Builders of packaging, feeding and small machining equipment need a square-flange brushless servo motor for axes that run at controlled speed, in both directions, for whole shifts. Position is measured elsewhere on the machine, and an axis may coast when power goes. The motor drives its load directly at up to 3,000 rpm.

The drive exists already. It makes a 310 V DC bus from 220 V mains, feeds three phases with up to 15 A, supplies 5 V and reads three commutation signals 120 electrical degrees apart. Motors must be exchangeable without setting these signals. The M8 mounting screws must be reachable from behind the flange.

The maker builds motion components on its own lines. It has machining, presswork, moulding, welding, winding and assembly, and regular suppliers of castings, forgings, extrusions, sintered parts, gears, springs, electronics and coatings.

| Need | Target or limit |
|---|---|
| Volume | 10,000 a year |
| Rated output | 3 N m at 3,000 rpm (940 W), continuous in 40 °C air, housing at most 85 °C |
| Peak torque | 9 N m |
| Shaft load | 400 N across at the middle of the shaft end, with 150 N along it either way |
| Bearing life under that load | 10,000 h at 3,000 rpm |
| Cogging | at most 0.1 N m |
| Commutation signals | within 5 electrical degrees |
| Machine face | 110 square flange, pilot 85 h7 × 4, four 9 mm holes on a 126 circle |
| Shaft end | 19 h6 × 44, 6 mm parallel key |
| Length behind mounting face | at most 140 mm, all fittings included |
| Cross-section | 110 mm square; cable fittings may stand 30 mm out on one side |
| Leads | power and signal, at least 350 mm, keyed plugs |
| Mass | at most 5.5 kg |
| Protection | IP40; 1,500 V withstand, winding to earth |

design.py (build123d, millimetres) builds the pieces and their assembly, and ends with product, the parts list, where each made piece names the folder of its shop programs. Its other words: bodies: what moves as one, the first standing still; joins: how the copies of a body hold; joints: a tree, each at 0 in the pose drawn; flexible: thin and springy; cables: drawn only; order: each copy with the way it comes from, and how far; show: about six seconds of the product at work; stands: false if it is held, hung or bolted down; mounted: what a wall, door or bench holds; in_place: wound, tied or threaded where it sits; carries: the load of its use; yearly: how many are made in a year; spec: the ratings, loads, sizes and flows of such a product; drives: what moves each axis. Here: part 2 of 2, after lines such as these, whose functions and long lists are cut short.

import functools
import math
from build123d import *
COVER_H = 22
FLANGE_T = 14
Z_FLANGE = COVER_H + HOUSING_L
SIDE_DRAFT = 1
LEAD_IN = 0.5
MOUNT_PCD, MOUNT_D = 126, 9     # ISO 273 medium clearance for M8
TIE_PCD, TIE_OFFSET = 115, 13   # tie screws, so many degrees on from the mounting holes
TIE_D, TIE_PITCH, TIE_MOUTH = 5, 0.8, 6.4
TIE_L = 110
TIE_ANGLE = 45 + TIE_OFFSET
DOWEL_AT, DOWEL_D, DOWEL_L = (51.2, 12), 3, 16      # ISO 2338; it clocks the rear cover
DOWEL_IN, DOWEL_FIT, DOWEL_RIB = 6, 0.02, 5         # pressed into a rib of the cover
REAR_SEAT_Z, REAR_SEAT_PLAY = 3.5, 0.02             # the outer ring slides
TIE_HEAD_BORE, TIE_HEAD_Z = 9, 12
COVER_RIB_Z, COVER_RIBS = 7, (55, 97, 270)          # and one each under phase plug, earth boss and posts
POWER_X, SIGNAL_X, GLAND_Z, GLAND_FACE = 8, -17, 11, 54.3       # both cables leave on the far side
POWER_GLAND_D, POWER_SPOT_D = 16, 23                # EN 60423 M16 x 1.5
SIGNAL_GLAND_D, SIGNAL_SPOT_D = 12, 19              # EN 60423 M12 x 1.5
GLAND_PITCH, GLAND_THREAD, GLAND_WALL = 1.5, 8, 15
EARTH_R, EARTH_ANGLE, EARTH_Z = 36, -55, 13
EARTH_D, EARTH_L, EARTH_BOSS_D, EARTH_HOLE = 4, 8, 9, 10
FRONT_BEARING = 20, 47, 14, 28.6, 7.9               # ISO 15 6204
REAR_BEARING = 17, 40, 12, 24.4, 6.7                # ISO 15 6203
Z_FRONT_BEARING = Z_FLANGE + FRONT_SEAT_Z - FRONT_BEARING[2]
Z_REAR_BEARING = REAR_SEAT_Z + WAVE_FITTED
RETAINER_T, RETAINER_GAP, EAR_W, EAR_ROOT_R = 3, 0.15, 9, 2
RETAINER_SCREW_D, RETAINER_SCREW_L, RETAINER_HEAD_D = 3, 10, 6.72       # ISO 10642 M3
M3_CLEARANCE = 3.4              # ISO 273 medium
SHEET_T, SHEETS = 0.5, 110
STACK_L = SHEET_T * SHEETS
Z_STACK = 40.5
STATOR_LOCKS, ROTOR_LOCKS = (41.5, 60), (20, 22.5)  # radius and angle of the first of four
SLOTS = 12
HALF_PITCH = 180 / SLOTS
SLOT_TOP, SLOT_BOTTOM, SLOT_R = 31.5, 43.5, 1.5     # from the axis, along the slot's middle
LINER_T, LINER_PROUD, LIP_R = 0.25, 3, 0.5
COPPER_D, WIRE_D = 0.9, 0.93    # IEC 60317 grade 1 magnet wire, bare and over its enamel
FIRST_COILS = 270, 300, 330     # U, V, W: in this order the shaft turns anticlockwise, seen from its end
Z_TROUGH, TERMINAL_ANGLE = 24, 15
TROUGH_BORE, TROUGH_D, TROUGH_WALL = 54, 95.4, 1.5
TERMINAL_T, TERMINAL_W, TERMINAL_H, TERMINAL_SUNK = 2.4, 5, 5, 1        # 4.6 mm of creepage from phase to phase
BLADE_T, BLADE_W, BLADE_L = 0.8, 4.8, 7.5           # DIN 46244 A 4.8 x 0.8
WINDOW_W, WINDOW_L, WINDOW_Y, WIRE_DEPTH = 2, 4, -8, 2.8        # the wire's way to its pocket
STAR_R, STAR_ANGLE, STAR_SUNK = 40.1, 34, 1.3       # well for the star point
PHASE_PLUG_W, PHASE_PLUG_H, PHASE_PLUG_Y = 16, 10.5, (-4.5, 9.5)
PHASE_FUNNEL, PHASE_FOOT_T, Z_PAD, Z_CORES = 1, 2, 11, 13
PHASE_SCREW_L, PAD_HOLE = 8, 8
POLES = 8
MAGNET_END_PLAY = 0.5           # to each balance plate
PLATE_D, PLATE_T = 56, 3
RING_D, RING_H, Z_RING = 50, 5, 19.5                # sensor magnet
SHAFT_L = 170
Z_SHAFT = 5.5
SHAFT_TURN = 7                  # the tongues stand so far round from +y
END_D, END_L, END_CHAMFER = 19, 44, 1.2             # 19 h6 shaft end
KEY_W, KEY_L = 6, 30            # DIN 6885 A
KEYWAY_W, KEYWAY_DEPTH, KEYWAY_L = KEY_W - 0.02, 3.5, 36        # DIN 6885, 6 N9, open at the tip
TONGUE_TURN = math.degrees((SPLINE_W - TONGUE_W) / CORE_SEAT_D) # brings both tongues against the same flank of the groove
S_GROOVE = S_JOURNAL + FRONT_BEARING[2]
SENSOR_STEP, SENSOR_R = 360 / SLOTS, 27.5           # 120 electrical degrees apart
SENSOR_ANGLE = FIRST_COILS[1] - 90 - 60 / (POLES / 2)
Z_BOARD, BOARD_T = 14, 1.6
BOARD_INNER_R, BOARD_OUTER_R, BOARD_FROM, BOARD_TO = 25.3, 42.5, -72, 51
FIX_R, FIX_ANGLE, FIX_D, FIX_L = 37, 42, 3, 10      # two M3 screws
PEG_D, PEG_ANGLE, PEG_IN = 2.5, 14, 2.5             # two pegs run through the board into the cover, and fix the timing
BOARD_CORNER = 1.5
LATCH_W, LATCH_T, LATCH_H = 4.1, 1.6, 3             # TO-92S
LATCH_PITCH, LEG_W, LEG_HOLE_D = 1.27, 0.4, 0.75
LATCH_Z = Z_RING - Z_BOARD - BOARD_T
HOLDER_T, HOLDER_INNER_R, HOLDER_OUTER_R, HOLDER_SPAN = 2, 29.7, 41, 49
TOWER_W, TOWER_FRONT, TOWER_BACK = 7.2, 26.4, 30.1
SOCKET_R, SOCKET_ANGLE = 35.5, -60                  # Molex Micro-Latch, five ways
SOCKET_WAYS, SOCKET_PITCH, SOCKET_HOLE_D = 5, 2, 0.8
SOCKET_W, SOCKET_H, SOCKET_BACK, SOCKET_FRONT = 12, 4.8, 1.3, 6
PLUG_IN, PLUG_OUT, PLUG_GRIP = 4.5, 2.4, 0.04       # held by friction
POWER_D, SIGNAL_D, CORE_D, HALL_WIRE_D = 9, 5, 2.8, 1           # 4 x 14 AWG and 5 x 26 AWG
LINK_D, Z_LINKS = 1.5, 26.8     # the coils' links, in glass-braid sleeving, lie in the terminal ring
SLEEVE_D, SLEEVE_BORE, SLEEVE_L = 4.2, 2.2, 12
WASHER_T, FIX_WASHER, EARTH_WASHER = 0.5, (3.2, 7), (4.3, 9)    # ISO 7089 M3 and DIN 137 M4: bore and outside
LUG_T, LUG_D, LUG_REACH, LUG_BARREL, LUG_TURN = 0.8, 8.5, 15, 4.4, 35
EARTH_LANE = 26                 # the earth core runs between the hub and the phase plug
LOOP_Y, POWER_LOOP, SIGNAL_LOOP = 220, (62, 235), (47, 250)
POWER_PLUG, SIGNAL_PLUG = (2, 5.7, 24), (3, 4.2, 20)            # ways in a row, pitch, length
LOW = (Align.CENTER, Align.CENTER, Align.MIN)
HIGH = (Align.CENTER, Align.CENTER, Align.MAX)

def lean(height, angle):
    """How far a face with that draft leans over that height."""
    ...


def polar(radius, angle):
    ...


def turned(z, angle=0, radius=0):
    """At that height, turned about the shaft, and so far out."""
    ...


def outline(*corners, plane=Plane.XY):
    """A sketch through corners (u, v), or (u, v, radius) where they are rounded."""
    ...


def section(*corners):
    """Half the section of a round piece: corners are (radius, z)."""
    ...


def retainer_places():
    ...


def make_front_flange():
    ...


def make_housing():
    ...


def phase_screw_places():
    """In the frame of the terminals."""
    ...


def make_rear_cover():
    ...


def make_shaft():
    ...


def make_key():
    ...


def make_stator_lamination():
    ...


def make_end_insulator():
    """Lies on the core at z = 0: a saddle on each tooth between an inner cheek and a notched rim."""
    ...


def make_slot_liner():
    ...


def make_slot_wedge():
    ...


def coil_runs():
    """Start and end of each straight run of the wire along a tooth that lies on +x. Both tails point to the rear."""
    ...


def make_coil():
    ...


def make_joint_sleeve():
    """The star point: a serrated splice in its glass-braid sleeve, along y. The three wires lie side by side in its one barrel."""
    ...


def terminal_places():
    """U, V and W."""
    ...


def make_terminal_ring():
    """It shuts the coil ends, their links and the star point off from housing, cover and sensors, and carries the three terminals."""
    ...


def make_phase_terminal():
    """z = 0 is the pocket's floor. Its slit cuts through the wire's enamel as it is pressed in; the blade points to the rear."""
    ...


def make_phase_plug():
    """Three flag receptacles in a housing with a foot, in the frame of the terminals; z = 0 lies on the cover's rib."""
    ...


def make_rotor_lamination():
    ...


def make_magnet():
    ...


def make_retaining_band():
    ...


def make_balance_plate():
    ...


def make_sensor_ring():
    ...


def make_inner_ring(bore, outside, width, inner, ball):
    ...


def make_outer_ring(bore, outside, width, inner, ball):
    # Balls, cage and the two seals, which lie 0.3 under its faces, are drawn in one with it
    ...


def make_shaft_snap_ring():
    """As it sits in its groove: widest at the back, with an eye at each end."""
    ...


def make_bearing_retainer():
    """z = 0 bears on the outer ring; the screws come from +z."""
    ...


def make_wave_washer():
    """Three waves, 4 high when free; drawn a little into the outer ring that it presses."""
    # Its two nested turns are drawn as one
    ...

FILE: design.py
# ---------------------------------------------------------------- sensor unit

def sector(inner, outer, start, end, corner):
    with BuildSketch() as sketch:
        Circle(outer)
        Circle(inner, mode=Mode.SUBTRACT)
        Polygon((0, 0), *[polar(2 * outer, a) for a in (start, (start + end) / 2, end)], align=None, mode=Mode.INTERSECT)
        fillet(sketch.vertices().filter_by(lambda v: abs(v.Y) > 1), corner)
    return sketch.sketch


def latch_places():
    return [Location((*polar(SENSOR_R, k * SENSOR_STEP), 0), k * SENSOR_STEP) for k in (-1, 0, 1)]


def fix_places():
    return [Location((*polar(FIX_R, k * FIX_ANGLE), 0), k * FIX_ANGLE) for k in (-1, 1)]


def peg_places():
    return [polar(FIX_R, k * PEG_ANGLE) for k in (-1, 1)]


def socket_place():
    """At the middle pin; the mouth faces -y."""
    return Location((*polar(SOCKET_R, SOCKET_ANGLE), 0), SOCKET_ANGLE)


def make_sensor_board():
    with BuildPart() as board:
        with BuildSketch():
            add(sector(BOARD_INNER_R, BOARD_OUTER_R, BOARD_FROM, BOARD_TO, BOARD_CORNER))
            with Locations(*fix_places()):
                Circle(M3_CLEARANCE / 2, mode=Mode.SUBTRACT)
            with Locations(*peg_places()):
                Circle(PEG_D / 2, mode=Mode.SUBTRACT)
            with Locations(*latch_places()), GridLocations(0, LATCH_PITCH, 1, 3):
                Circle(LEG_HOLE_D / 2, mode=Mode.SUBTRACT)
            with Locations(socket_place()), GridLocations(SOCKET_PITCH, 0, SOCKET_WAYS, 1):
                Circle(SOCKET_HOLE_D / 2, mode=Mode.SUBTRACT)
        extrude(amount=BOARD_T)
    return board.part


@functools.cache
def make_sensor_holder():
    """Stands on the board at z = 0. Each tower is a channel, open toward the magnet, with a ledge for the latch."""
    with BuildPart() as holder:
        extrude(sector(HOLDER_INNER_R, HOLDER_OUTER_R, -HOLDER_SPAN, HOLDER_SPAN, BOARD_CORNER), amount=HOLDER_T, dir=(0, 0, 1))
        with BuildSketch():
            with Locations(*latch_places()), Locations((TOWER_FRONT - SENSOR_R, 0)):
                Rectangle(TOWER_BACK - TOWER_FRONT, TOWER_W, align=(Align.MIN, Align.CENTER))
        extrude(amount=LATCH_Z + LATCH_H, taper=SIDE_DRAFT)
        with BuildSketch():
            with Locations(*latch_places()), Locations((LEG_W, 0)):
                Rectangle(LATCH_H, 2 * (LATCH_PITCH + LEG_W), align=(Align.MAX, Align.CENTER))
        extrude(amount=LATCH_Z, taper=-SIDE_DRAFT, mode=Mode.SUBTRACT)
        with Locations(*latch_places()), Locations((LATCH_T / 2, 0, LATCH_Z)):
            Box(2 * LATCH_T, LATCH_W + 0.2, LATCH_H, align=(Align.MAX, Align.CENTER, Align.MIN), mode=Mode.SUBTRACT)
        with Locations(*fix_places()):
            Hole(M3_CLEARANCE / 2)
        with Locations(*peg_places()):
            Cylinder(PEG_D / 2 - 0.05, BOARD_T + PEG_IN, align=HIGH)
        chamfer(holder.edges().group_by(Axis.Z)[0], LEAD_IN)
    return holder.part


@functools.cache
def make_hall_latch():
    """z = 0 is the board's top; the branded face looks toward -x."""
    with BuildPart() as latch:
        with Locations((0, 0, LATCH_Z)):
            Box(LATCH_T, LATCH_W, LATCH_H, align=LOW)
        chamfer(latch.edges().filter_by(Axis.Z).group_by(Axis.X)[0], 0.6)
        with Locations((0, 0, LATCH_Z)), GridLocations(0, LATCH_PITCH, 1, 3):
            Box(LEG_W, LEG_W, LATCH_Z + BOARD_T + 1, align=HIGH)
    return latch.part


def plug_nose(grip):
    """The plug's section with its key rib, seen along -y."""
    with BuildSketch(Plane.XZ.offset(SOCKET_FRONT)) as nose:
        with Locations((0, SOCKET_H / 2)):
            Rectangle(SOCKET_W - 1.2 + grip, SOCKET_H - 1.2 + grip)
            Rectangle(2 * SOCKET_PITCH, SOCKET_H / 2, align=(Align.CENTER, Align.MIN))
    return nose.sketch


def make_sensor_socket():
    with BuildPart() as socket:
        with Locations((0, SOCKET_BACK, 0)):
            Box(SOCKET_W, SOCKET_BACK + SOCKET_FRONT, SOCKET_H, align=(Align.CENTER, Align.MAX, Align.MIN))
        extrude(plug_nose(0), amount=PLUG_IN, dir=(0, 1, 0), mode=Mode.SUBTRACT)
        with GridLocations(SOCKET_PITCH, 0, SOCKET_WAYS, 1):
            Box(0.5, 0.5, 3.4, align=HIGH)
    return socket.part


def make_sensor_plug():
    with BuildPart() as plug:
        extrude(plug_nose(PLUG_GRIP), amount=PLUG_IN, dir=(0, 1, 0))
        with Locations((0, -SOCKET_FRONT, SOCKET_H / 2)):
            Box(SOCKET_W, PLUG_OUT, SOCKET_H - 0.4, align=(Align.CENTER, Align.MAX, Align.CENTER))
    return plug.part


# ---------------------------------------------------------------- screws and fittings

@functools.cache
def make_screw(d, length, head_d, head_h, socket):
    """A socket cap screw, or with no socket a pan head with a cross recess."""
    with BuildPart() as screw:
        Cylinder(head_d / 2, head_h, align=LOW)
        fillet(screw.edges().sort_by(Axis.Z)[-1], 0.4 if socket else head_h / 2)
        Cylinder(d / 2, length, align=HIGH)
        chamfer(screw.edges().sort_by(Axis.Z)[0], 0.12 * d)
        with BuildSketch(Plane.XY.offset(head_h)):
            if socket:
                RegularPolygon(socket / 2, 6, major_radius=False)
            else:
                Rectangle(d, d / 5)
                Rectangle(d / 5, d)
        extrude(amount=-0.55 * head_h, mode=Mode.SUBTRACT)
    return screw.part


def make_countersunk_screw(d, length, head_d, socket):
    """z = 0 is the top of its head."""
    tip = 0.1 * d
    with BuildPart() as screw:
        revolve(section((0, 0), (head_d / 2, 0), (d / 2, (d - head_d) / 2), (d / 2, tip - length), (d / 2 - tip, -length), (0, -length)), Axis.Z)
        with BuildSketch():
            RegularPolygon(socket / 2, 6, major_radius=False)
        extrude(amount=-0.44 * d, mode=Mode.SUBTRACT)
    return screw.part


def make_dowel():
    with BuildPart() as dowel:
        Cylinder(DOWEL_D / 2, DOWEL_L, align=LOW)
        chamfer(dowel.edges().filter_by(GeomType.CIRCLE), 0.1 * DOWEL_D)
    return dowel.part


def make_washer(bore, outside):
    with BuildPart() as washer:
        Cylinder(outside / 2, WASHER_T, align=LOW)
        Hole(bore / 2)
    return washer.part


def make_earth_lug():
    """Ring terminal; its barrel points along +y."""
    with BuildPart() as lug:
        with BuildSketch():
            Circle(LUG_D / 2)
            Rectangle(LUG_BARREL / 2, LUG_REACH / 2 + 1, align=(Align.CENTER, Align.MIN))
            Circle(EARTH_D / 2 + 0.15, mode=Mode.SUBTRACT)
        extrude(amount=LUG_T)
        with BuildSketch(Plane.XZ.offset(-LUG_REACH)):
            with Locations((0, LUG_BARREL / 2)):
                Circle(LUG_BARREL / 2)
                Circle(CORE_D / 2, mode=Mode.SUBTRACT)
        extrude(amount=LUG_REACH / 2)
    return lug.part


def make_gland(thread, flats, length, cable):
    """Its face is z = 0 and its thread points to -z."""
    with BuildPart() as gland:
        Cylinder(thread / 2, GLAND_THREAD, align=HIGH)
        Cylinder(0.4 * flats, length - 6, align=LOW)
        with BuildSketch():
            RegularPolygon(flats / 2, 6, major_radius=False)
        extrude(amount=3.5)
        revolve(section((0, 5.5), (0.56 * flats, 5.5), (0.56 * flats, length - 5, 3), (0.4 * flats, length), (0, length)), Axis.Z)
        Hole(cable / 2)
    return gland.part


def make_lead_plug(ways, pitch, length):
    """A keyed crimp housing of two rows, with a latch. The cable comes in at the origin; the mouth faces +y."""
    with BuildPart() as plug:
        Box(ways * pitch + 1.2, length / 2, 2 * pitch + 1.2, align=(Align.CENTER, Align.MIN, Align.CENTER))
        with BuildSketch(Plane.XZ.offset(-length)) as silos:
            with GridLocations(pitch, pitch, ways, 2):
                Rectangle(pitch - 0.6, pitch - 0.6)
            chamfer(silos.faces().sort_by(Axis.X)[0].vertices().group_by(Axis.Y)[0], pitch / 5)
            with GridLocations(pitch, pitch, ways, 2):
                Circle(pitch / 4, mode=Mode.SUBTRACT)
        extrude(amount=length / 2)
        extrude(outline((length / 4, pitch), (length / 2, pitch), (length / 2, pitch + 2.4), (0.8 * length, pitch + 2.4), (0.8 * length, pitch + 1.6),
                        (0.9 * length, pitch + 3.6), (length / 4, pitch + 3.6), plane=Plane.YZ), amount=0.4 * pitch, both=True)
    return plug.part


# ---------------------------------------------------------------- places, and the ways of the cables

def on_rotor(z, angle=0):
    return turned(z, SHAFT_TURN + angle)


def on_board(place):
    return turned(Z_BOARD + BOARD_T, SENSOR_ANGLE) * place


def point(place, at=(0, 0, 0), way=(0, 1, 0)):
    """A cable's point and heading, given in the frame of a piece."""
    start, ahead = (place * Pos(at)).position, (place * Pos(Vector(at) + Vector(way))).position
    return ["frame", [round(v, 3) for v in start], [round(v, 4) for v in (ahead - start).normalized()]]


def circling(radius, angle, z, out=0, up=0, sense=-1):
    """A cable's point on its way round the shaft, clockwise from the front unless sense is 1."""
    return point(turned(z, angle, radius), way=(out, sense, up))


def spot(place, *at):
    return (place * Pos(*at)).position


def routed(d, *corners):
    """A cable's points from corner to corner, each rounded to three diameters."""
    ways = [(b - a).normalized() for a, b in zip(corners, corners[1:])]
    points = [(corners[0], ways[0])]
    for corner, before, after in zip(corners[1:], ways, ways[1:]):
        setback = lean(3 * d, before.get_angle(after) / 2)
        points += [(corner - before * setback, before), (corner + after * setback, after)]
    return [point(Pos(), at, way) for at, way in (*points, (corners[-1], ways[-1]))]


Z_MIDDLE = Z_STACK + STACK_L / 2
COIL_START, COIL_FINISH = coil_runs()[0][0], coil_runs()[-1][1]
START_R, START_ANGLE = math.hypot(*COIL_START[:2]), math.degrees(math.atan2(COIL_START[1], COIL_START[0]))
FINISH_R, FINISH_ANGLE = math.hypot(*COIL_FINISH[:2]), math.degrees(math.atan2(COIL_FINISH[1], COIL_FINISH[0]))
EARTH_PLACE = turned(EARTH_Z, EARTH_ANGLE, EARTH_R) * Rot(0, 0, LUG_TURN)
TROUGH_PLACE = turned(Z_TROUGH, TERMINAL_ANGLE)
STAR_PLACE = turned(Z_TROUGH + TROUGH_WALL - STAR_SUNK + SLEEVE_D / 2, STAR_ANGLE, STAR_R)
RETAINER_PLACE = turned(Z_FRONT_BEARING) * Rot(180, 0, 0)
Y_SPLIT = GLAND_FACE - GLAND_THREAD - 1             # where the jackets end


def into_coil(coil):
    return point(turned(Z_MIDDLE, coil), COIL_START, (0, 0, 1))


def out_of_coil(coil):
    return point(turned(Z_MIDDLE, coil), COIL_FINISH, (0, 0, -1))


def link(coil):
    """From a coil's finish to the start of the next coil of its phase, a quarter turn on. The links spiral inward side by side."""
    first, last = coil + FINISH_ANGLE - 9.5, coil - 90 + START_ANGLE + 12
    return [out_of_coil(coil), circling(FINISH_R - 1.5, first, Z_LINKS, -0.2), circling((FINISH_R + START_R) / 2, (first + last) / 2, Z_LINKS, -0.2),
            circling(START_R + 1, last, Z_LINKS, -0.2), into_coil(coil - 90)]


def star_lead(phase):
    """From the finish of a phase's last coil through the star point. U passes outside the finish of V."""
    coil = FIRST_COILS[phase] - 270
    tail, (x, z), side = spot(turned(Z_MIDDLE, coil), *COIL_FINISH), polar(WIRE_D * 0.6, 30 + 120 * phase), (-1, -1, 1)[phase]
    detour = [spot(turned(Z_LINKS + 0.6, angle, FINISH_R + 1.3)) for angle in (coil + 2, coil + 19)] if phase == 0 else []
    return routed(WIRE_D, tail, Vector(tail.X, tail.Y, Z_LINKS), *detour,
                  spot(STAR_PLACE, x, side * SLEEVE_L / 2, z), spot(STAR_PLACE, x, -side * SLEEVE_L / 3, z))


def phase_start(phase):
    """From a phase's terminal through its window, and inward along the trough to the start of its first coil."""
    pocket, tail = TROUGH_PLACE * terminal_places()[phase], spot(turned(Z_MIDDLE, FIRST_COILS[phase]), *COIL_START)
    lanes = ([(39.5, -20), (37, -43), (35, -65)], [(35.3, -24)], [])[phase]
    return routed(WIRE_D, spot(pocket, 0, TERMINAL_W / 2 - 0.5, -WIRE_DEPTH), spot(pocket, 0, WINDOW_Y, -WIRE_DEPTH),
                  spot(pocket, 0, WINDOW_Y - 0.5, Z_LINKS - Z_TROUGH), *[spot(turned(Z_LINKS, angle, radius)) for radius, angle in lanes],
                  Vector(tail.X, tail.Y, Z_LINKS), tail)


def core_start(across, up, run):
    """A core of the power cable at the jacket's end, and so far on."""
    return [Vector(POWER_X + across * 1.6, Y_SPLIT - y, GLAND_Z + up * 1.6) for y in (0, run)]


def phase_lead(phase):
    """A core of the power cable, from the gland to its way in the phase plug."""
    way = turned(Z_CORES, TERMINAL_ANGLE) * terminal_places()[phase]
    return routed(CORE_D, *core_start(*((1, 1, 5.8), (1, -1, 8.8), (-1, 1, 11.8))[phase]),
                  spot(way, 0, PHASE_PLUG_Y[1] + 4.5, 0), spot(way, 0, BLADE_W / 2, 0))


def earth_lead():
    """The longest core: round the hub to the lug."""
    start, bend = core_start(-1, -1, 18)
    return [*routed(CORE_D, start, bend, spot(turned(bend.Z, 47, EARTH_LANE + 0.3)))[:-1],
            *[circling(EARTH_LANE, angle, bend.Z) for angle in (TERMINAL_ANGLE + 15, TERMINAL_ANGLE - 5)],
            *[point(EARTH_PLACE, (0, y, LUG_BARREL / 2), (0, -1, 0)) for y in (LUG_REACH, LUG_REACH / 2 + 1)]]


def hall_wire(k):
    """A core of the signal cable, from the gland to its way in the plug."""
    across, back = (k - SOCKET_WAYS // 2) * SOCKET_PITCH, SOCKET_FRONT + PLUG_OUT
    x, z = polar(1.2, (0, -72, 72, -144, 144)[k])
    return routed(HALL_WIRE_D, *[Vector(SIGNAL_X + x, Y_SPLIT - y, GLAND_Z + z) for y in (0, 4)],
                  *[spot(on_board(socket_place()), across, -back - y, SOCKET_H / 2) for y in (2.5, 0)])


def plug_place(loop, plug):
    radius, end = loop
    return Pos(0, LOOP_Y) * turned(plug[1] + 0.6, end, radius)


def outer_lead(x, d, loop, plug):
    """From inside the cover through the gland, down to the floor and round the loop to the plug."""
    radius, end = loop
    way = [point(Pos(x, y, GLAND_Z)) for y in (Y_SPLIT, GLAND_FACE + 27)]
    way += [point(Pos(0, LOOP_Y) * turned(d / 2, angle, radius)) for angle in range(-10, end - 40, 45)]
    return way + [point(plug_place(loop, plug))]


if __name__ == "__main__":
    tie_screw, sensor_screw = make_screw(TIE_D, TIE_L, 8.5, 5, 4), make_screw(FIX_D, FIX_L, 5.6, 2.4, 0)
    retainer_screw = make_countersunk_screw(RETAINER_SCREW_D, RETAINER_SCREW_L, RETAINER_HEAD_D, 2)
    plug_screw, step = make_screw(FIX_D, PHASE_SCREW_L, 5.6, 2.4, 0), 360 / SLOTS
    assembly = Compound(children=[
        turned(0) * make_rear_cover(),  # Rear cover-1
        turned(COVER_H) * make_housing(),  # Housing-1
        turned(Z_FLANGE) * make_front_flange(),  # Front flange-1
        *[turned(TIE_HEAD_Z, TIE_ANGLE + 90 * k, TIE_PCD / 2) * Rot(180, 0, 0) * tie_screw for k in range(4)],  # Tie screw
        Pos(*DOWEL_AT, COVER_H - DOWEL_IN) * make_dowel(),  # Dowel-1
        *[turned(Z_STACK + k * SHEET_T) * make_stator_lamination() for k in range(SHEETS)],  # Stator lamination
        turned(Z_STACK) * Rot(180, 0, 0) * make_end_insulator(),  # End insulator-1
        turned(Z_STACK + STACK_L) * make_end_insulator(),  # End insulator-2
        *[turned(Z_MIDDLE, HALF_PITCH + k * step) * make_slot_liner() for k in range(SLOTS)],  # Slot liner
        *[turned(Z_MIDDLE, k * step) * make_coil() for k in range(SLOTS)],  # Coil
        *[turned(Z_MIDDLE, HALF_PITCH + k * step, SLOT_TOP + LINER_T) * Plane.YZ.location * make_slot_wedge() for k in range(SLOTS)],  # Slot wedge
        STAR_PLACE * make_joint_sleeve(),  # Joint sleeve-1
        TROUGH_PLACE * make_terminal_ring(),  # Terminal ring-1
        *[TROUGH_PLACE * place * make_phase_terminal() for place in terminal_places()],  # Phase terminal
        turned(COVER_RIB_Z, TERMINAL_ANGLE) * make_phase_plug(),  # Phase plug-1
        *[turned(Z_PAD + PHASE_FOOT_T, TERMINAL_ANGLE) * place * plug_screw for place in phase_screw_places()],  # Plug screw
        on_rotor(Z_SHAFT, -TONGUE_TURN) * make_shaft(),  # Shaft-1
        on_rotor(Z_SHAFT + SHAFT_L - KEYWAY_L + KEY_L / 2, -TONGUE_TURN) * Pos(0, END_D / 2 - KEYWAY_DEPTH) * make_key(),  # Key-1
        *[on_rotor(Z_STACK + k * SHEET_T) * make_rotor_lamination() for k in range(SHEETS)],  # Rotor lamination
        on_rotor(Z_STACK - PLATE_T, ROTOR_LOCKS[1]) * make_balance_plate(),  # Balance plate-1
        on_rotor(Z_STACK + STACK_L, ROTOR_LOCKS[1]) * make_balance_plate(),  # Balance plate-2
        *[on_rotor(Z_STACK + MAGNET_END_PLAY, 360 / POLES * k) * make_magnet() for k in range(POLES)],  # Magnet
        on_rotor(Z_STACK + MAGNET_END_PLAY) * make_retaining_band(),  # Retaining band-1
        on_rotor(Z_RING) * make_sensor_ring(),  # Sensor ring-1
        turned(Z_FRONT_BEARING) * make_inner_ring(*FRONT_BEARING),  # Front bearing inner ring-1
        turned(Z_FRONT_BEARING) * make_outer_ring(*FRONT_BEARING),  # Front bearing outer ring-1
        turned(Z_REAR_BEARING) * make_inner_ring(*REAR_BEARING),  # Rear bearing inner ring-1
        turned(Z_REAR_BEARING) * make_outer_ring(*REAR_BEARING),  # Rear bearing outer ring-1
        turned(Z_SHAFT + S_GROOVE) * make_shaft_snap_ring(),  # Shaft snap ring-1
        RETAINER_PLACE * make_bearing_retainer(),  # Bearing retainer-1
        *[RETAINER_PLACE * Pos(x, y, RETAINER_T) * retainer_screw for x, y in retainer_places()],  # Retainer screw
        turned(REAR_SEAT_Z) * make_wave_washer(),  # Wave washer-1
        turned(Z_BOARD, SENSOR_ANGLE) * make_sensor_board(),  # Sensor board-1
        on_board(Pos()) * make_sensor_holder(),  # Sensor holder-1
        *[on_board(place) * make_hall_latch() for place in latch_places()],  # Hall latch
        on_board(socket_place()) * make_sensor_socket(),  # Sensor socket-1
        on_board(socket_place()) * make_sensor_plug(),  # Sensor plug-1
        *[on_board(place * Pos(0, 0, HOLDER_T)) * make_washer(*FIX_WASHER) for place in fix_places()],  # Sensor washer
        *[on_board(place * Pos(0, 0, HOLDER_T + WASHER_T)) * sensor_screw for place in fix_places()],  # Sensor screw
        EARTH_PLACE * make_earth_lug(),  # Earth lug-1
        EARTH_PLACE * Pos(0, 0, LUG_T) * make_washer(*EARTH_WASHER),  # Earth washer-1
        EARTH_PLACE * Pos(0, 0, LUG_T + WASHER_T) * make_screw(EARTH_D, EARTH_L, 8, 3.1, 0),  # Earth screw-1
        Location((POWER_X, GLAND_FACE, GLAND_Z), (-90, 0, 0)) * make_gland(POWER_GLAND_D, 19, 25, POWER_D),  # Power gland-1
        Location((SIGNAL_X, GLAND_FACE, GLAND_Z), (-90, 0, 0)) * make_gland(SIGNAL_GLAND_D, 15, 22, SIGNAL_D),  # Signal gland-1
        plug_place(POWER_LOOP, POWER_PLUG) * make_lead_plug(*POWER_PLUG),  # Power plug-1
        plug_place(SIGNAL_LOOP, SIGNAL_PLUG) * make_lead_plug(*SIGNAL_PLUG),  # Signal plug-1
    ])


def copies(name, count):
    return [f"{name}-{k + 1}" for k in range(count)]


def put(*names, way=(0, 0, 1), travel=40):
    return {"put": list(names), "from": list(way), "travel": travel}


REAR = 0, 0, -1
STATOR_SHEETS, ROTOR_SHEETS = copies("Stator lamination", SHEETS), copies("Rotor lamination", SHEETS)
COILS, LINERS, WEDGES = copies("Coil", SLOTS), copies("Slot liner", SLOTS), copies("Slot wedge", SLOTS)
MAGNETS, LATCHES, TERMINALS = copies("Magnet", POLES), copies("Hall latch", 3), copies("Phase terminal", 3)
PHASE_COLOURS = "#e0c020 plastic", "#208040 plastic", "#2050b0 plastic"     # U yellow, V green, W blue
ENAMEL, BRAID = "#b8561e varnish", "#d8c890 plastic"

product = {
    "name": "Square-flange brushless DC motor with Hall sensors, 110 frame, 940 W",
    "yearly": 10000,
    "pieces": {
        "Front flange": {"folder": "front_flange", "material": "aluminium A380", "finish": "aluminium", "inside": "black paint"},
        "Housing": {"folder": "housing", "material": "aluminium 6063-T6", "finish": "black anodised"},
        "Rear cover": {"folder": "rear_cover", "material": "aluminium A380", "finish": "black paint"},
        "Shaft": {"folder": "shaft", "material": "steel C45", "finish": "steel"},
        "Stator lamination": {"folder": "stator_lamination", "material": "electrical steel M400-50A", "finish": "steel"},
        "Rotor lamination": {"folder": "rotor_lamination", "material": "electrical steel M400-50A", "finish": "steel"},
        "End insulator": {"folder": "end_insulator", "material": "PA6-GF30 V0", "finish": "black plastic"},
        "Slot liner": {"folder": "slot_liner", "material": "PET", "finish": "white plastic"},
        "Slot wedge": {"folder": "slot_wedge", "material": "PET", "finish": "white plastic"},
        "Coil": {"folder": "coil", "material": "copper", "finish": ENAMEL, "flexible": True},     # only until its varnish sets
        "Balance plate": {"folder": "balance_plate", "material": "brass C260", "finish": "brass"},
        "Bearing retainer": {"folder": "bearing_retainer", "material": "structural steel S355", "finish": "zinc steel"},
        "Terminal ring": {"folder": "terminal_ring", "material": "PA6-GF30 V0", "finish": "black plastic"},
        "Sensor holder": {"folder": "sensor_holder", "material": "PA6-GF30 V0", "finish": "black plastic"},
        "Sensor board": {"folder": "sensor_board", "material": "FR4", "finish": "green plastic"},
        # North and south outward in turn, north over the tongue
        "Magnet": {"bought": "arc magnet NdFeB N38SH R28.5 x R25.5 x 54, magnetised parallel, nickel-plated", "finish": "nickel", "material": "NdFeB", "grams": 18.4},
        "Retaining band": {"bought": "resin-impregnated glass banding tape 0.3 mm", "finish": "#c8b878 plastic", "material": "glass fibre", "grams": 5},
        "Sensor ring": {"bought": "bonded ferrite ring magnet 50 x 22 x 5, 8 radial poles, north centred on its tongue", "finish": "dark grey plastic",
                        "material": "bonded ferrite", "grams": 29},
        "Front bearing inner ring": {"bought": "BEARING 6204"},
        "Front bearing outer ring": {"bought": "BEARING 6204"},
        "Rear bearing inner ring": {"bought": "BEARING 6203"},
        "Rear bearing outer ring": {"bought": "BEARING 6203"},
        "Shaft snap ring": {"bought": "circlip DIN 471 20 x 1.2", "finish": "blackened steel", "material": "spring steel", "grams": 1.3, "flexible": True},
        "Wave washer": {"bought": "nested wave spring washer 33 x 39, two turns of 0.5, for bearing preload, 4 free, 200 N at 2.5", "finish": "blackened steel",
                        "material": "spring steel", "grams": 2.7, "flexible": True},
        "Key": {"bought": "parallel key DIN 6885 A 6 x 6 x 30", "finish": "steel", "material": "steel C45", "grams": 8},
        "Tie screw": {"bought": f"ISO4762 M{TIE_D}x{TIE_L}"},         # drawn up to 4 kN, with thread locker
        "Dowel": {"bought": f"ISO2338 {DOWEL_D}x{DOWEL_L}"},
        "Retainer screw": {"bought": f"ISO10642 M{RETAINER_SCREW_D}x{RETAINER_SCREW_L}"},     # with thread locker
        "Plug screw": {"bought": f"ISO7045 M{FIX_D}x{PHASE_SCREW_L}"},    # drawn up to 300 N, with thread locker
        "Sensor screw": {"bought": f"ISO7045 M{FIX_D}x{FIX_L}"},      # drawn up to 300 N, with thread locker
        "Sensor washer": {"bought": f"ISO7089 M{FIX_D}"},
        "Earth screw": {"bought": f"ISO7045 M{EARTH_D}x{EARTH_L}"},
        "Earth washer": {"bought": f"DIN137 M{EARTH_D}"},
        "Earth lug": {"bought": "ring terminal M4 for 2.5 mm2", "finish": "tin", "material": "copper", "grams": 1},
        # Crimped on three wires, 1.9 mm2 in all; the crimp's dents are left out
        "Joint sleeve": {"bought": "serrated enamel-piercing splice for magnet wire, 1.5 to 2.5 mm2, in glass-braid sleeve 600 V", "finish": BRAID,
                         "material": "copper", "grams": 1},
        "Phase terminal": {"bought": "enamel-piercing terminal for 0.8 to 1.0 magnet wire, with blade 4.8 x 0.8, 16 A, 150 C", "finish": "tin",
                           "material": "brass C260", "grams": 0.6},
        "Phase plug": {"bought": "panel-mount plug, 3 ways, 5 pitch, floating flag receptacles 4.8 x 0.8 for 14 AWG, 400 V 16 A, 125 C",
                       "finish": "white plastic", "material": "PA6-GF30 V0", "grams": 5},
        "Hall latch": {"bought": "Hall latch SS41F TO-92S, 4.5 to 24 V", "finish": "black plastic", "grams": 0.1},
        "Sensor socket": {"bought": "socket Molex Micro-Latch 53254-0570, 5 ways, 2 A, 105 C", "finish": "white plastic", "material": "PA6", "grams": 0.3},
        "Sensor plug": {"bought": "plug Molex Micro-Latch 51065-0500, 5 ways, 2 A, 105 C", "finish": "white plastic", "material": "PA6", "grams": 0.3},
        "Power gland": {"bought": f"GLAND M{POWER_GLAND_D}", "finish": "black plastic"},
        "Signal gland": {"bought": f"GLAND M{SIGNAL_GLAND_D}", "finish": "black plastic"},
        "Power plug": {"bought": "keyed plug, 4 ways, 5.7 pitch, 600 V 23 A", "finish": "white plastic", "material": "PA6", "grams": 6},
        "Signal plug": {"bought": "keyed plug, 6 ways, 4.2 pitch, 5 V signals", "finish": "white plastic", "material": "PA6", "grams": 3},
    },
    "bodies": {
        "frame": ["Housing-1"],
        "rotor": ["Shaft-1", "Key-1", *ROTOR_SHEETS, *copies("Balance plate", 2), *MAGNETS, "Retaining band-1", "Sensor ring-1",
                  "Front bearing inner ring-1", "Rear bearing inner ring-1", "Shaft snap ring-1"],
    },
    "joins": [
        *[[a, b, "weld"] for a, b in zip(STATOR_SHEETS, STATOR_SHEETS[1:])],        # four laser seams in the pack's notches
        *[[a, b, "press"] for a, b in zip(ROTOR_SHEETS, ROTOR_SHEETS[1:])],         # peg in pit, in the die
        *[[sheet, "Housing-1", "press"] for sheet in STATOR_SHEETS],                # shrunk in
        *[[liner, other, "glue"] for k, liner in enumerate(LINERS)                  # by the dipping varnish
          for other in (COILS[k], COILS[(k + 1) % SLOTS], WEDGES[k], *copies("End insulator", 2))],
        *[[piece, "Shaft-1", "press"] for piece in (*ROTOR_SHEETS, *copies("Balance plate", 2), "Key-1",
                                                    "Front bearing inner ring-1", "Rear bearing inner ring-1")],
        *[[magnet, ROTOR_SHEETS[k], "glue"] for magnet in MAGNETS for k in (1, SHEETS // 2, -2)],
        *[["Retaining band-1", magnet, "glue"] for magnet in MAGNETS],              # its own resin
        ["Sensor ring-1", "Shaft-1", "glue"],
        ["Shaft snap ring-1", "Shaft-1", "snap"],
        ["Terminal ring-1", "End insulator-1", "glue"],                             # epoxy round the rim
        *[[terminal, holder, "press"] for terminal in TERMINALS for holder in ("Terminal ring-1", "Phase plug-1")],     # barbs, and the receptacles' springs
        ["Dowel-1", "Rear cover-1", "press"],
        *[[latch, "Sensor holder-1", "glue"] for latch in LATCHES],
        *[[part, "Sensor board-1", "solder"] for part in (*LATCHES, "Sensor socket-1")],
        ["Sensor plug-1", "Sensor socket-1", "press"],                              # a friction lock that fingers undo
    ],
    "joints": [{"name": "shaft", "type": "hinge", "on": "frame", "moves": "rotor", "at": [0, 0, Z_FLANGE + FLANGE_T], "axis": [0, 0, 1]}],
    "drives": [{"joint": "shaft", "by": ["Coil-1", "Magnet-1"], "rated": 3, "peak": 9, "speed": 18000, "brake": False}],
    # Rails, all from the outside drive, which holds the fuse, the bridge, the current limit and the stop circuit:
    #   310 V DC bus, switched to U, V and W, 4.8 A rated and 15 A peak: power plug, 14 AWG cores, phase plug, terminals, four coils each, star point.
    #   Protective earth: power plug, fourth core, lug and screw in the rear cover; bare joint faces carry it on to housing, core and flange.
    #   5 V and ground, 25 mA: signal plug, red and black cores, sensor plug, board, three Hall latches.
    #   The latches' outputs return to the drive's Hall inputs on the yellow, green and blue cores; U is high while lead U stands above lead W.
    # The drive must also limit overload, to 4.8 A continuous and 5 s at 15 A; the buyer has yet to confirm that it can.
    # The motor has no brake, fan or stop button.
    "cables": [
        {"d": POWER_D, "finish": "black rubber", "through": outer_lead(POWER_X, POWER_D, POWER_LOOP, POWER_PLUG)},
        {"d": SIGNAL_D, "finish": "black rubber", "through": outer_lead(SIGNAL_X, SIGNAL_D, SIGNAL_LOOP, SIGNAL_PLUG)},
        *[{"d": CORE_D, "finish": colour, "through": phase_lead(k)} for k, colour in enumerate(PHASE_COLOURS)],
        {"d": CORE_D, "finish": "#90b020 plastic", "through": earth_lead()},
        *[{"d": WIRE_D, "finish": ENAMEL, "through": phase_start(k)} for k in range(3)],
        *[{"d": LINK_D, "finish": BRAID, "through": link(coil - 90 * k)} for coil in FIRST_COILS for k in range(3)],
        *[{"d": WIRE_D, "finish": ENAMEL, "through": star_lead(k)} for k in range(3)],
        *[{"d": HALL_WIRE_D, "finish": colour, "through": hall_wire(k)} for k, colour in enumerate(("red plastic", "black plastic", *PHASE_COLOURS))],
    ],

    "order": [
        # The dies stack and lock both packs; nobody handles a single sheet.
        *[{"group": name, "steps": [{"put": sheets[:1]}, *[put(sheet, travel=2) for sheet in sheets[1:]]]}
          for name, sheets in (("stator pack", STATOR_SHEETS), ("rotor pack", ROTOR_SHEETS))],
        {"group": "stator", "steps": [
            {"put": ["@stator pack"]}, put("End insulator-1", way=REAR, travel=10), put("End insulator-2", travel=10), put(*LINERS, travel=70),
            {"put": COILS, "in_place": "wound"}, put(*WEDGES, travel=70), put("Joint sleeve-1", way=REAR, travel=10),
            put("Terminal ring-1", way=REAR, travel=20), put(*TERMINALS, way=REAR, travel=10)]},
        {"group": "rotor", "steps": [
            {"put": ["Shaft-1"]}, put("Balance plate-2", way=REAR, travel=100), put("@rotor pack", way=REAR, travel=100),
            put("Balance plate-1", way=REAR),
            *[put(magnet, way=(*polar(1, SHAFT_TURN + 360 / POLES * k), 0), travel=10) for k, magnet in enumerate(MAGNETS)],
            {"put": ["Retaining band-1"], "in_place": "wound"}, put("Sensor ring-1", way=REAR),
            put("Rear bearing inner ring-1", "Rear bearing outer ring-1", way=REAR, travel=20),
            # With the shaft end down, the retainer lies on the bearing; its ears and screws are in reach beside the rotor.
            put("Bearing retainer-1", travel=70), put("Front bearing inner ring-1", "Front bearing outer ring-1", travel=70),
            put("Shaft snap ring-1", travel=55), put("Front flange-1", travel=75), put(*copies("Retainer screw", 4), way=REAR, travel=115)]},
        {"group": "sensors", "steps": [
            {"put": ["Sensor board-1"]}, put("Sensor socket-1", travel=10), put("Sensor holder-1", travel=10), put(*LATCHES, travel=20)]},
        {"group": "cover", "steps": [
            # Both cables are wired and gripped in the cover, on the bench.
            {"put": ["Rear cover-1"]}, put("Dowel-1", travel=15), put("Power gland-1", "Signal gland-1", way=(0, 1, 0), travel=15),
            put("Phase plug-1", travel=25), put(*copies("Plug screw", 2), travel=25),
            put("Earth lug-1", travel=20), put("Earth washer-1", travel=20), put("Earth screw-1", travel=25),
            put("@sensors", travel=15), put(*copies("Sensor washer", 2), travel=15), put(*copies("Sensor screw", 2), travel=25),
            {"put": ["Sensor plug-1"], "path": [[*polar(PLUG_IN + 0.5, SENSOR_ANGLE + SOCKET_ANGLE - 90), 0], [0, 0, 20]]},
            put("Wave washer-1", travel=35)]},
        {"put": ["Housing-1"]},
        put("@stator", way=REAR, travel=90),        # into the housing at 150 C
        put("@rotor", travel=110),
        put("@cover", way=REAR),                    # the bearing finds its seat, then the dowel its hole, then the blades their plug
        put(*copies("Tie screw", 4), way=REAR, travel=125),
        put("Key-1", way=(*polar(1, SHAFT_TURN - TONGUE_TURN + 90), 0), travel=10),
        put("Power plug-1", "Signal plug-1", travel=10),
    ],
    "show": [{"move": {"shaft": 180}, "seconds": 1}, {"move": {"shaft": 1080}, "seconds": 2, "steady": True},
             {"move": {"shaft": 1260}, "seconds": 1}, {"move": {"shaft": 0}, "seconds": 2.5}],
    "carries": [{"on": ["Shaft-1"], "newtons": 400, "way": [1, 0, 0]}, {"on": ["Shaft-1"], "newtons": 150}],
    "stands": False, "mounted": ["Front flange-1"],
    "spec": {
        "grams": 4900,
        "volts": 310, "watts": 940, "ip": 40,
        "mates": [["Front flange-1", f"PCD {MOUNT_PCD}"]],
        "loads": [{"joint": "shaft", "newton_metres": 9}],
    },
}
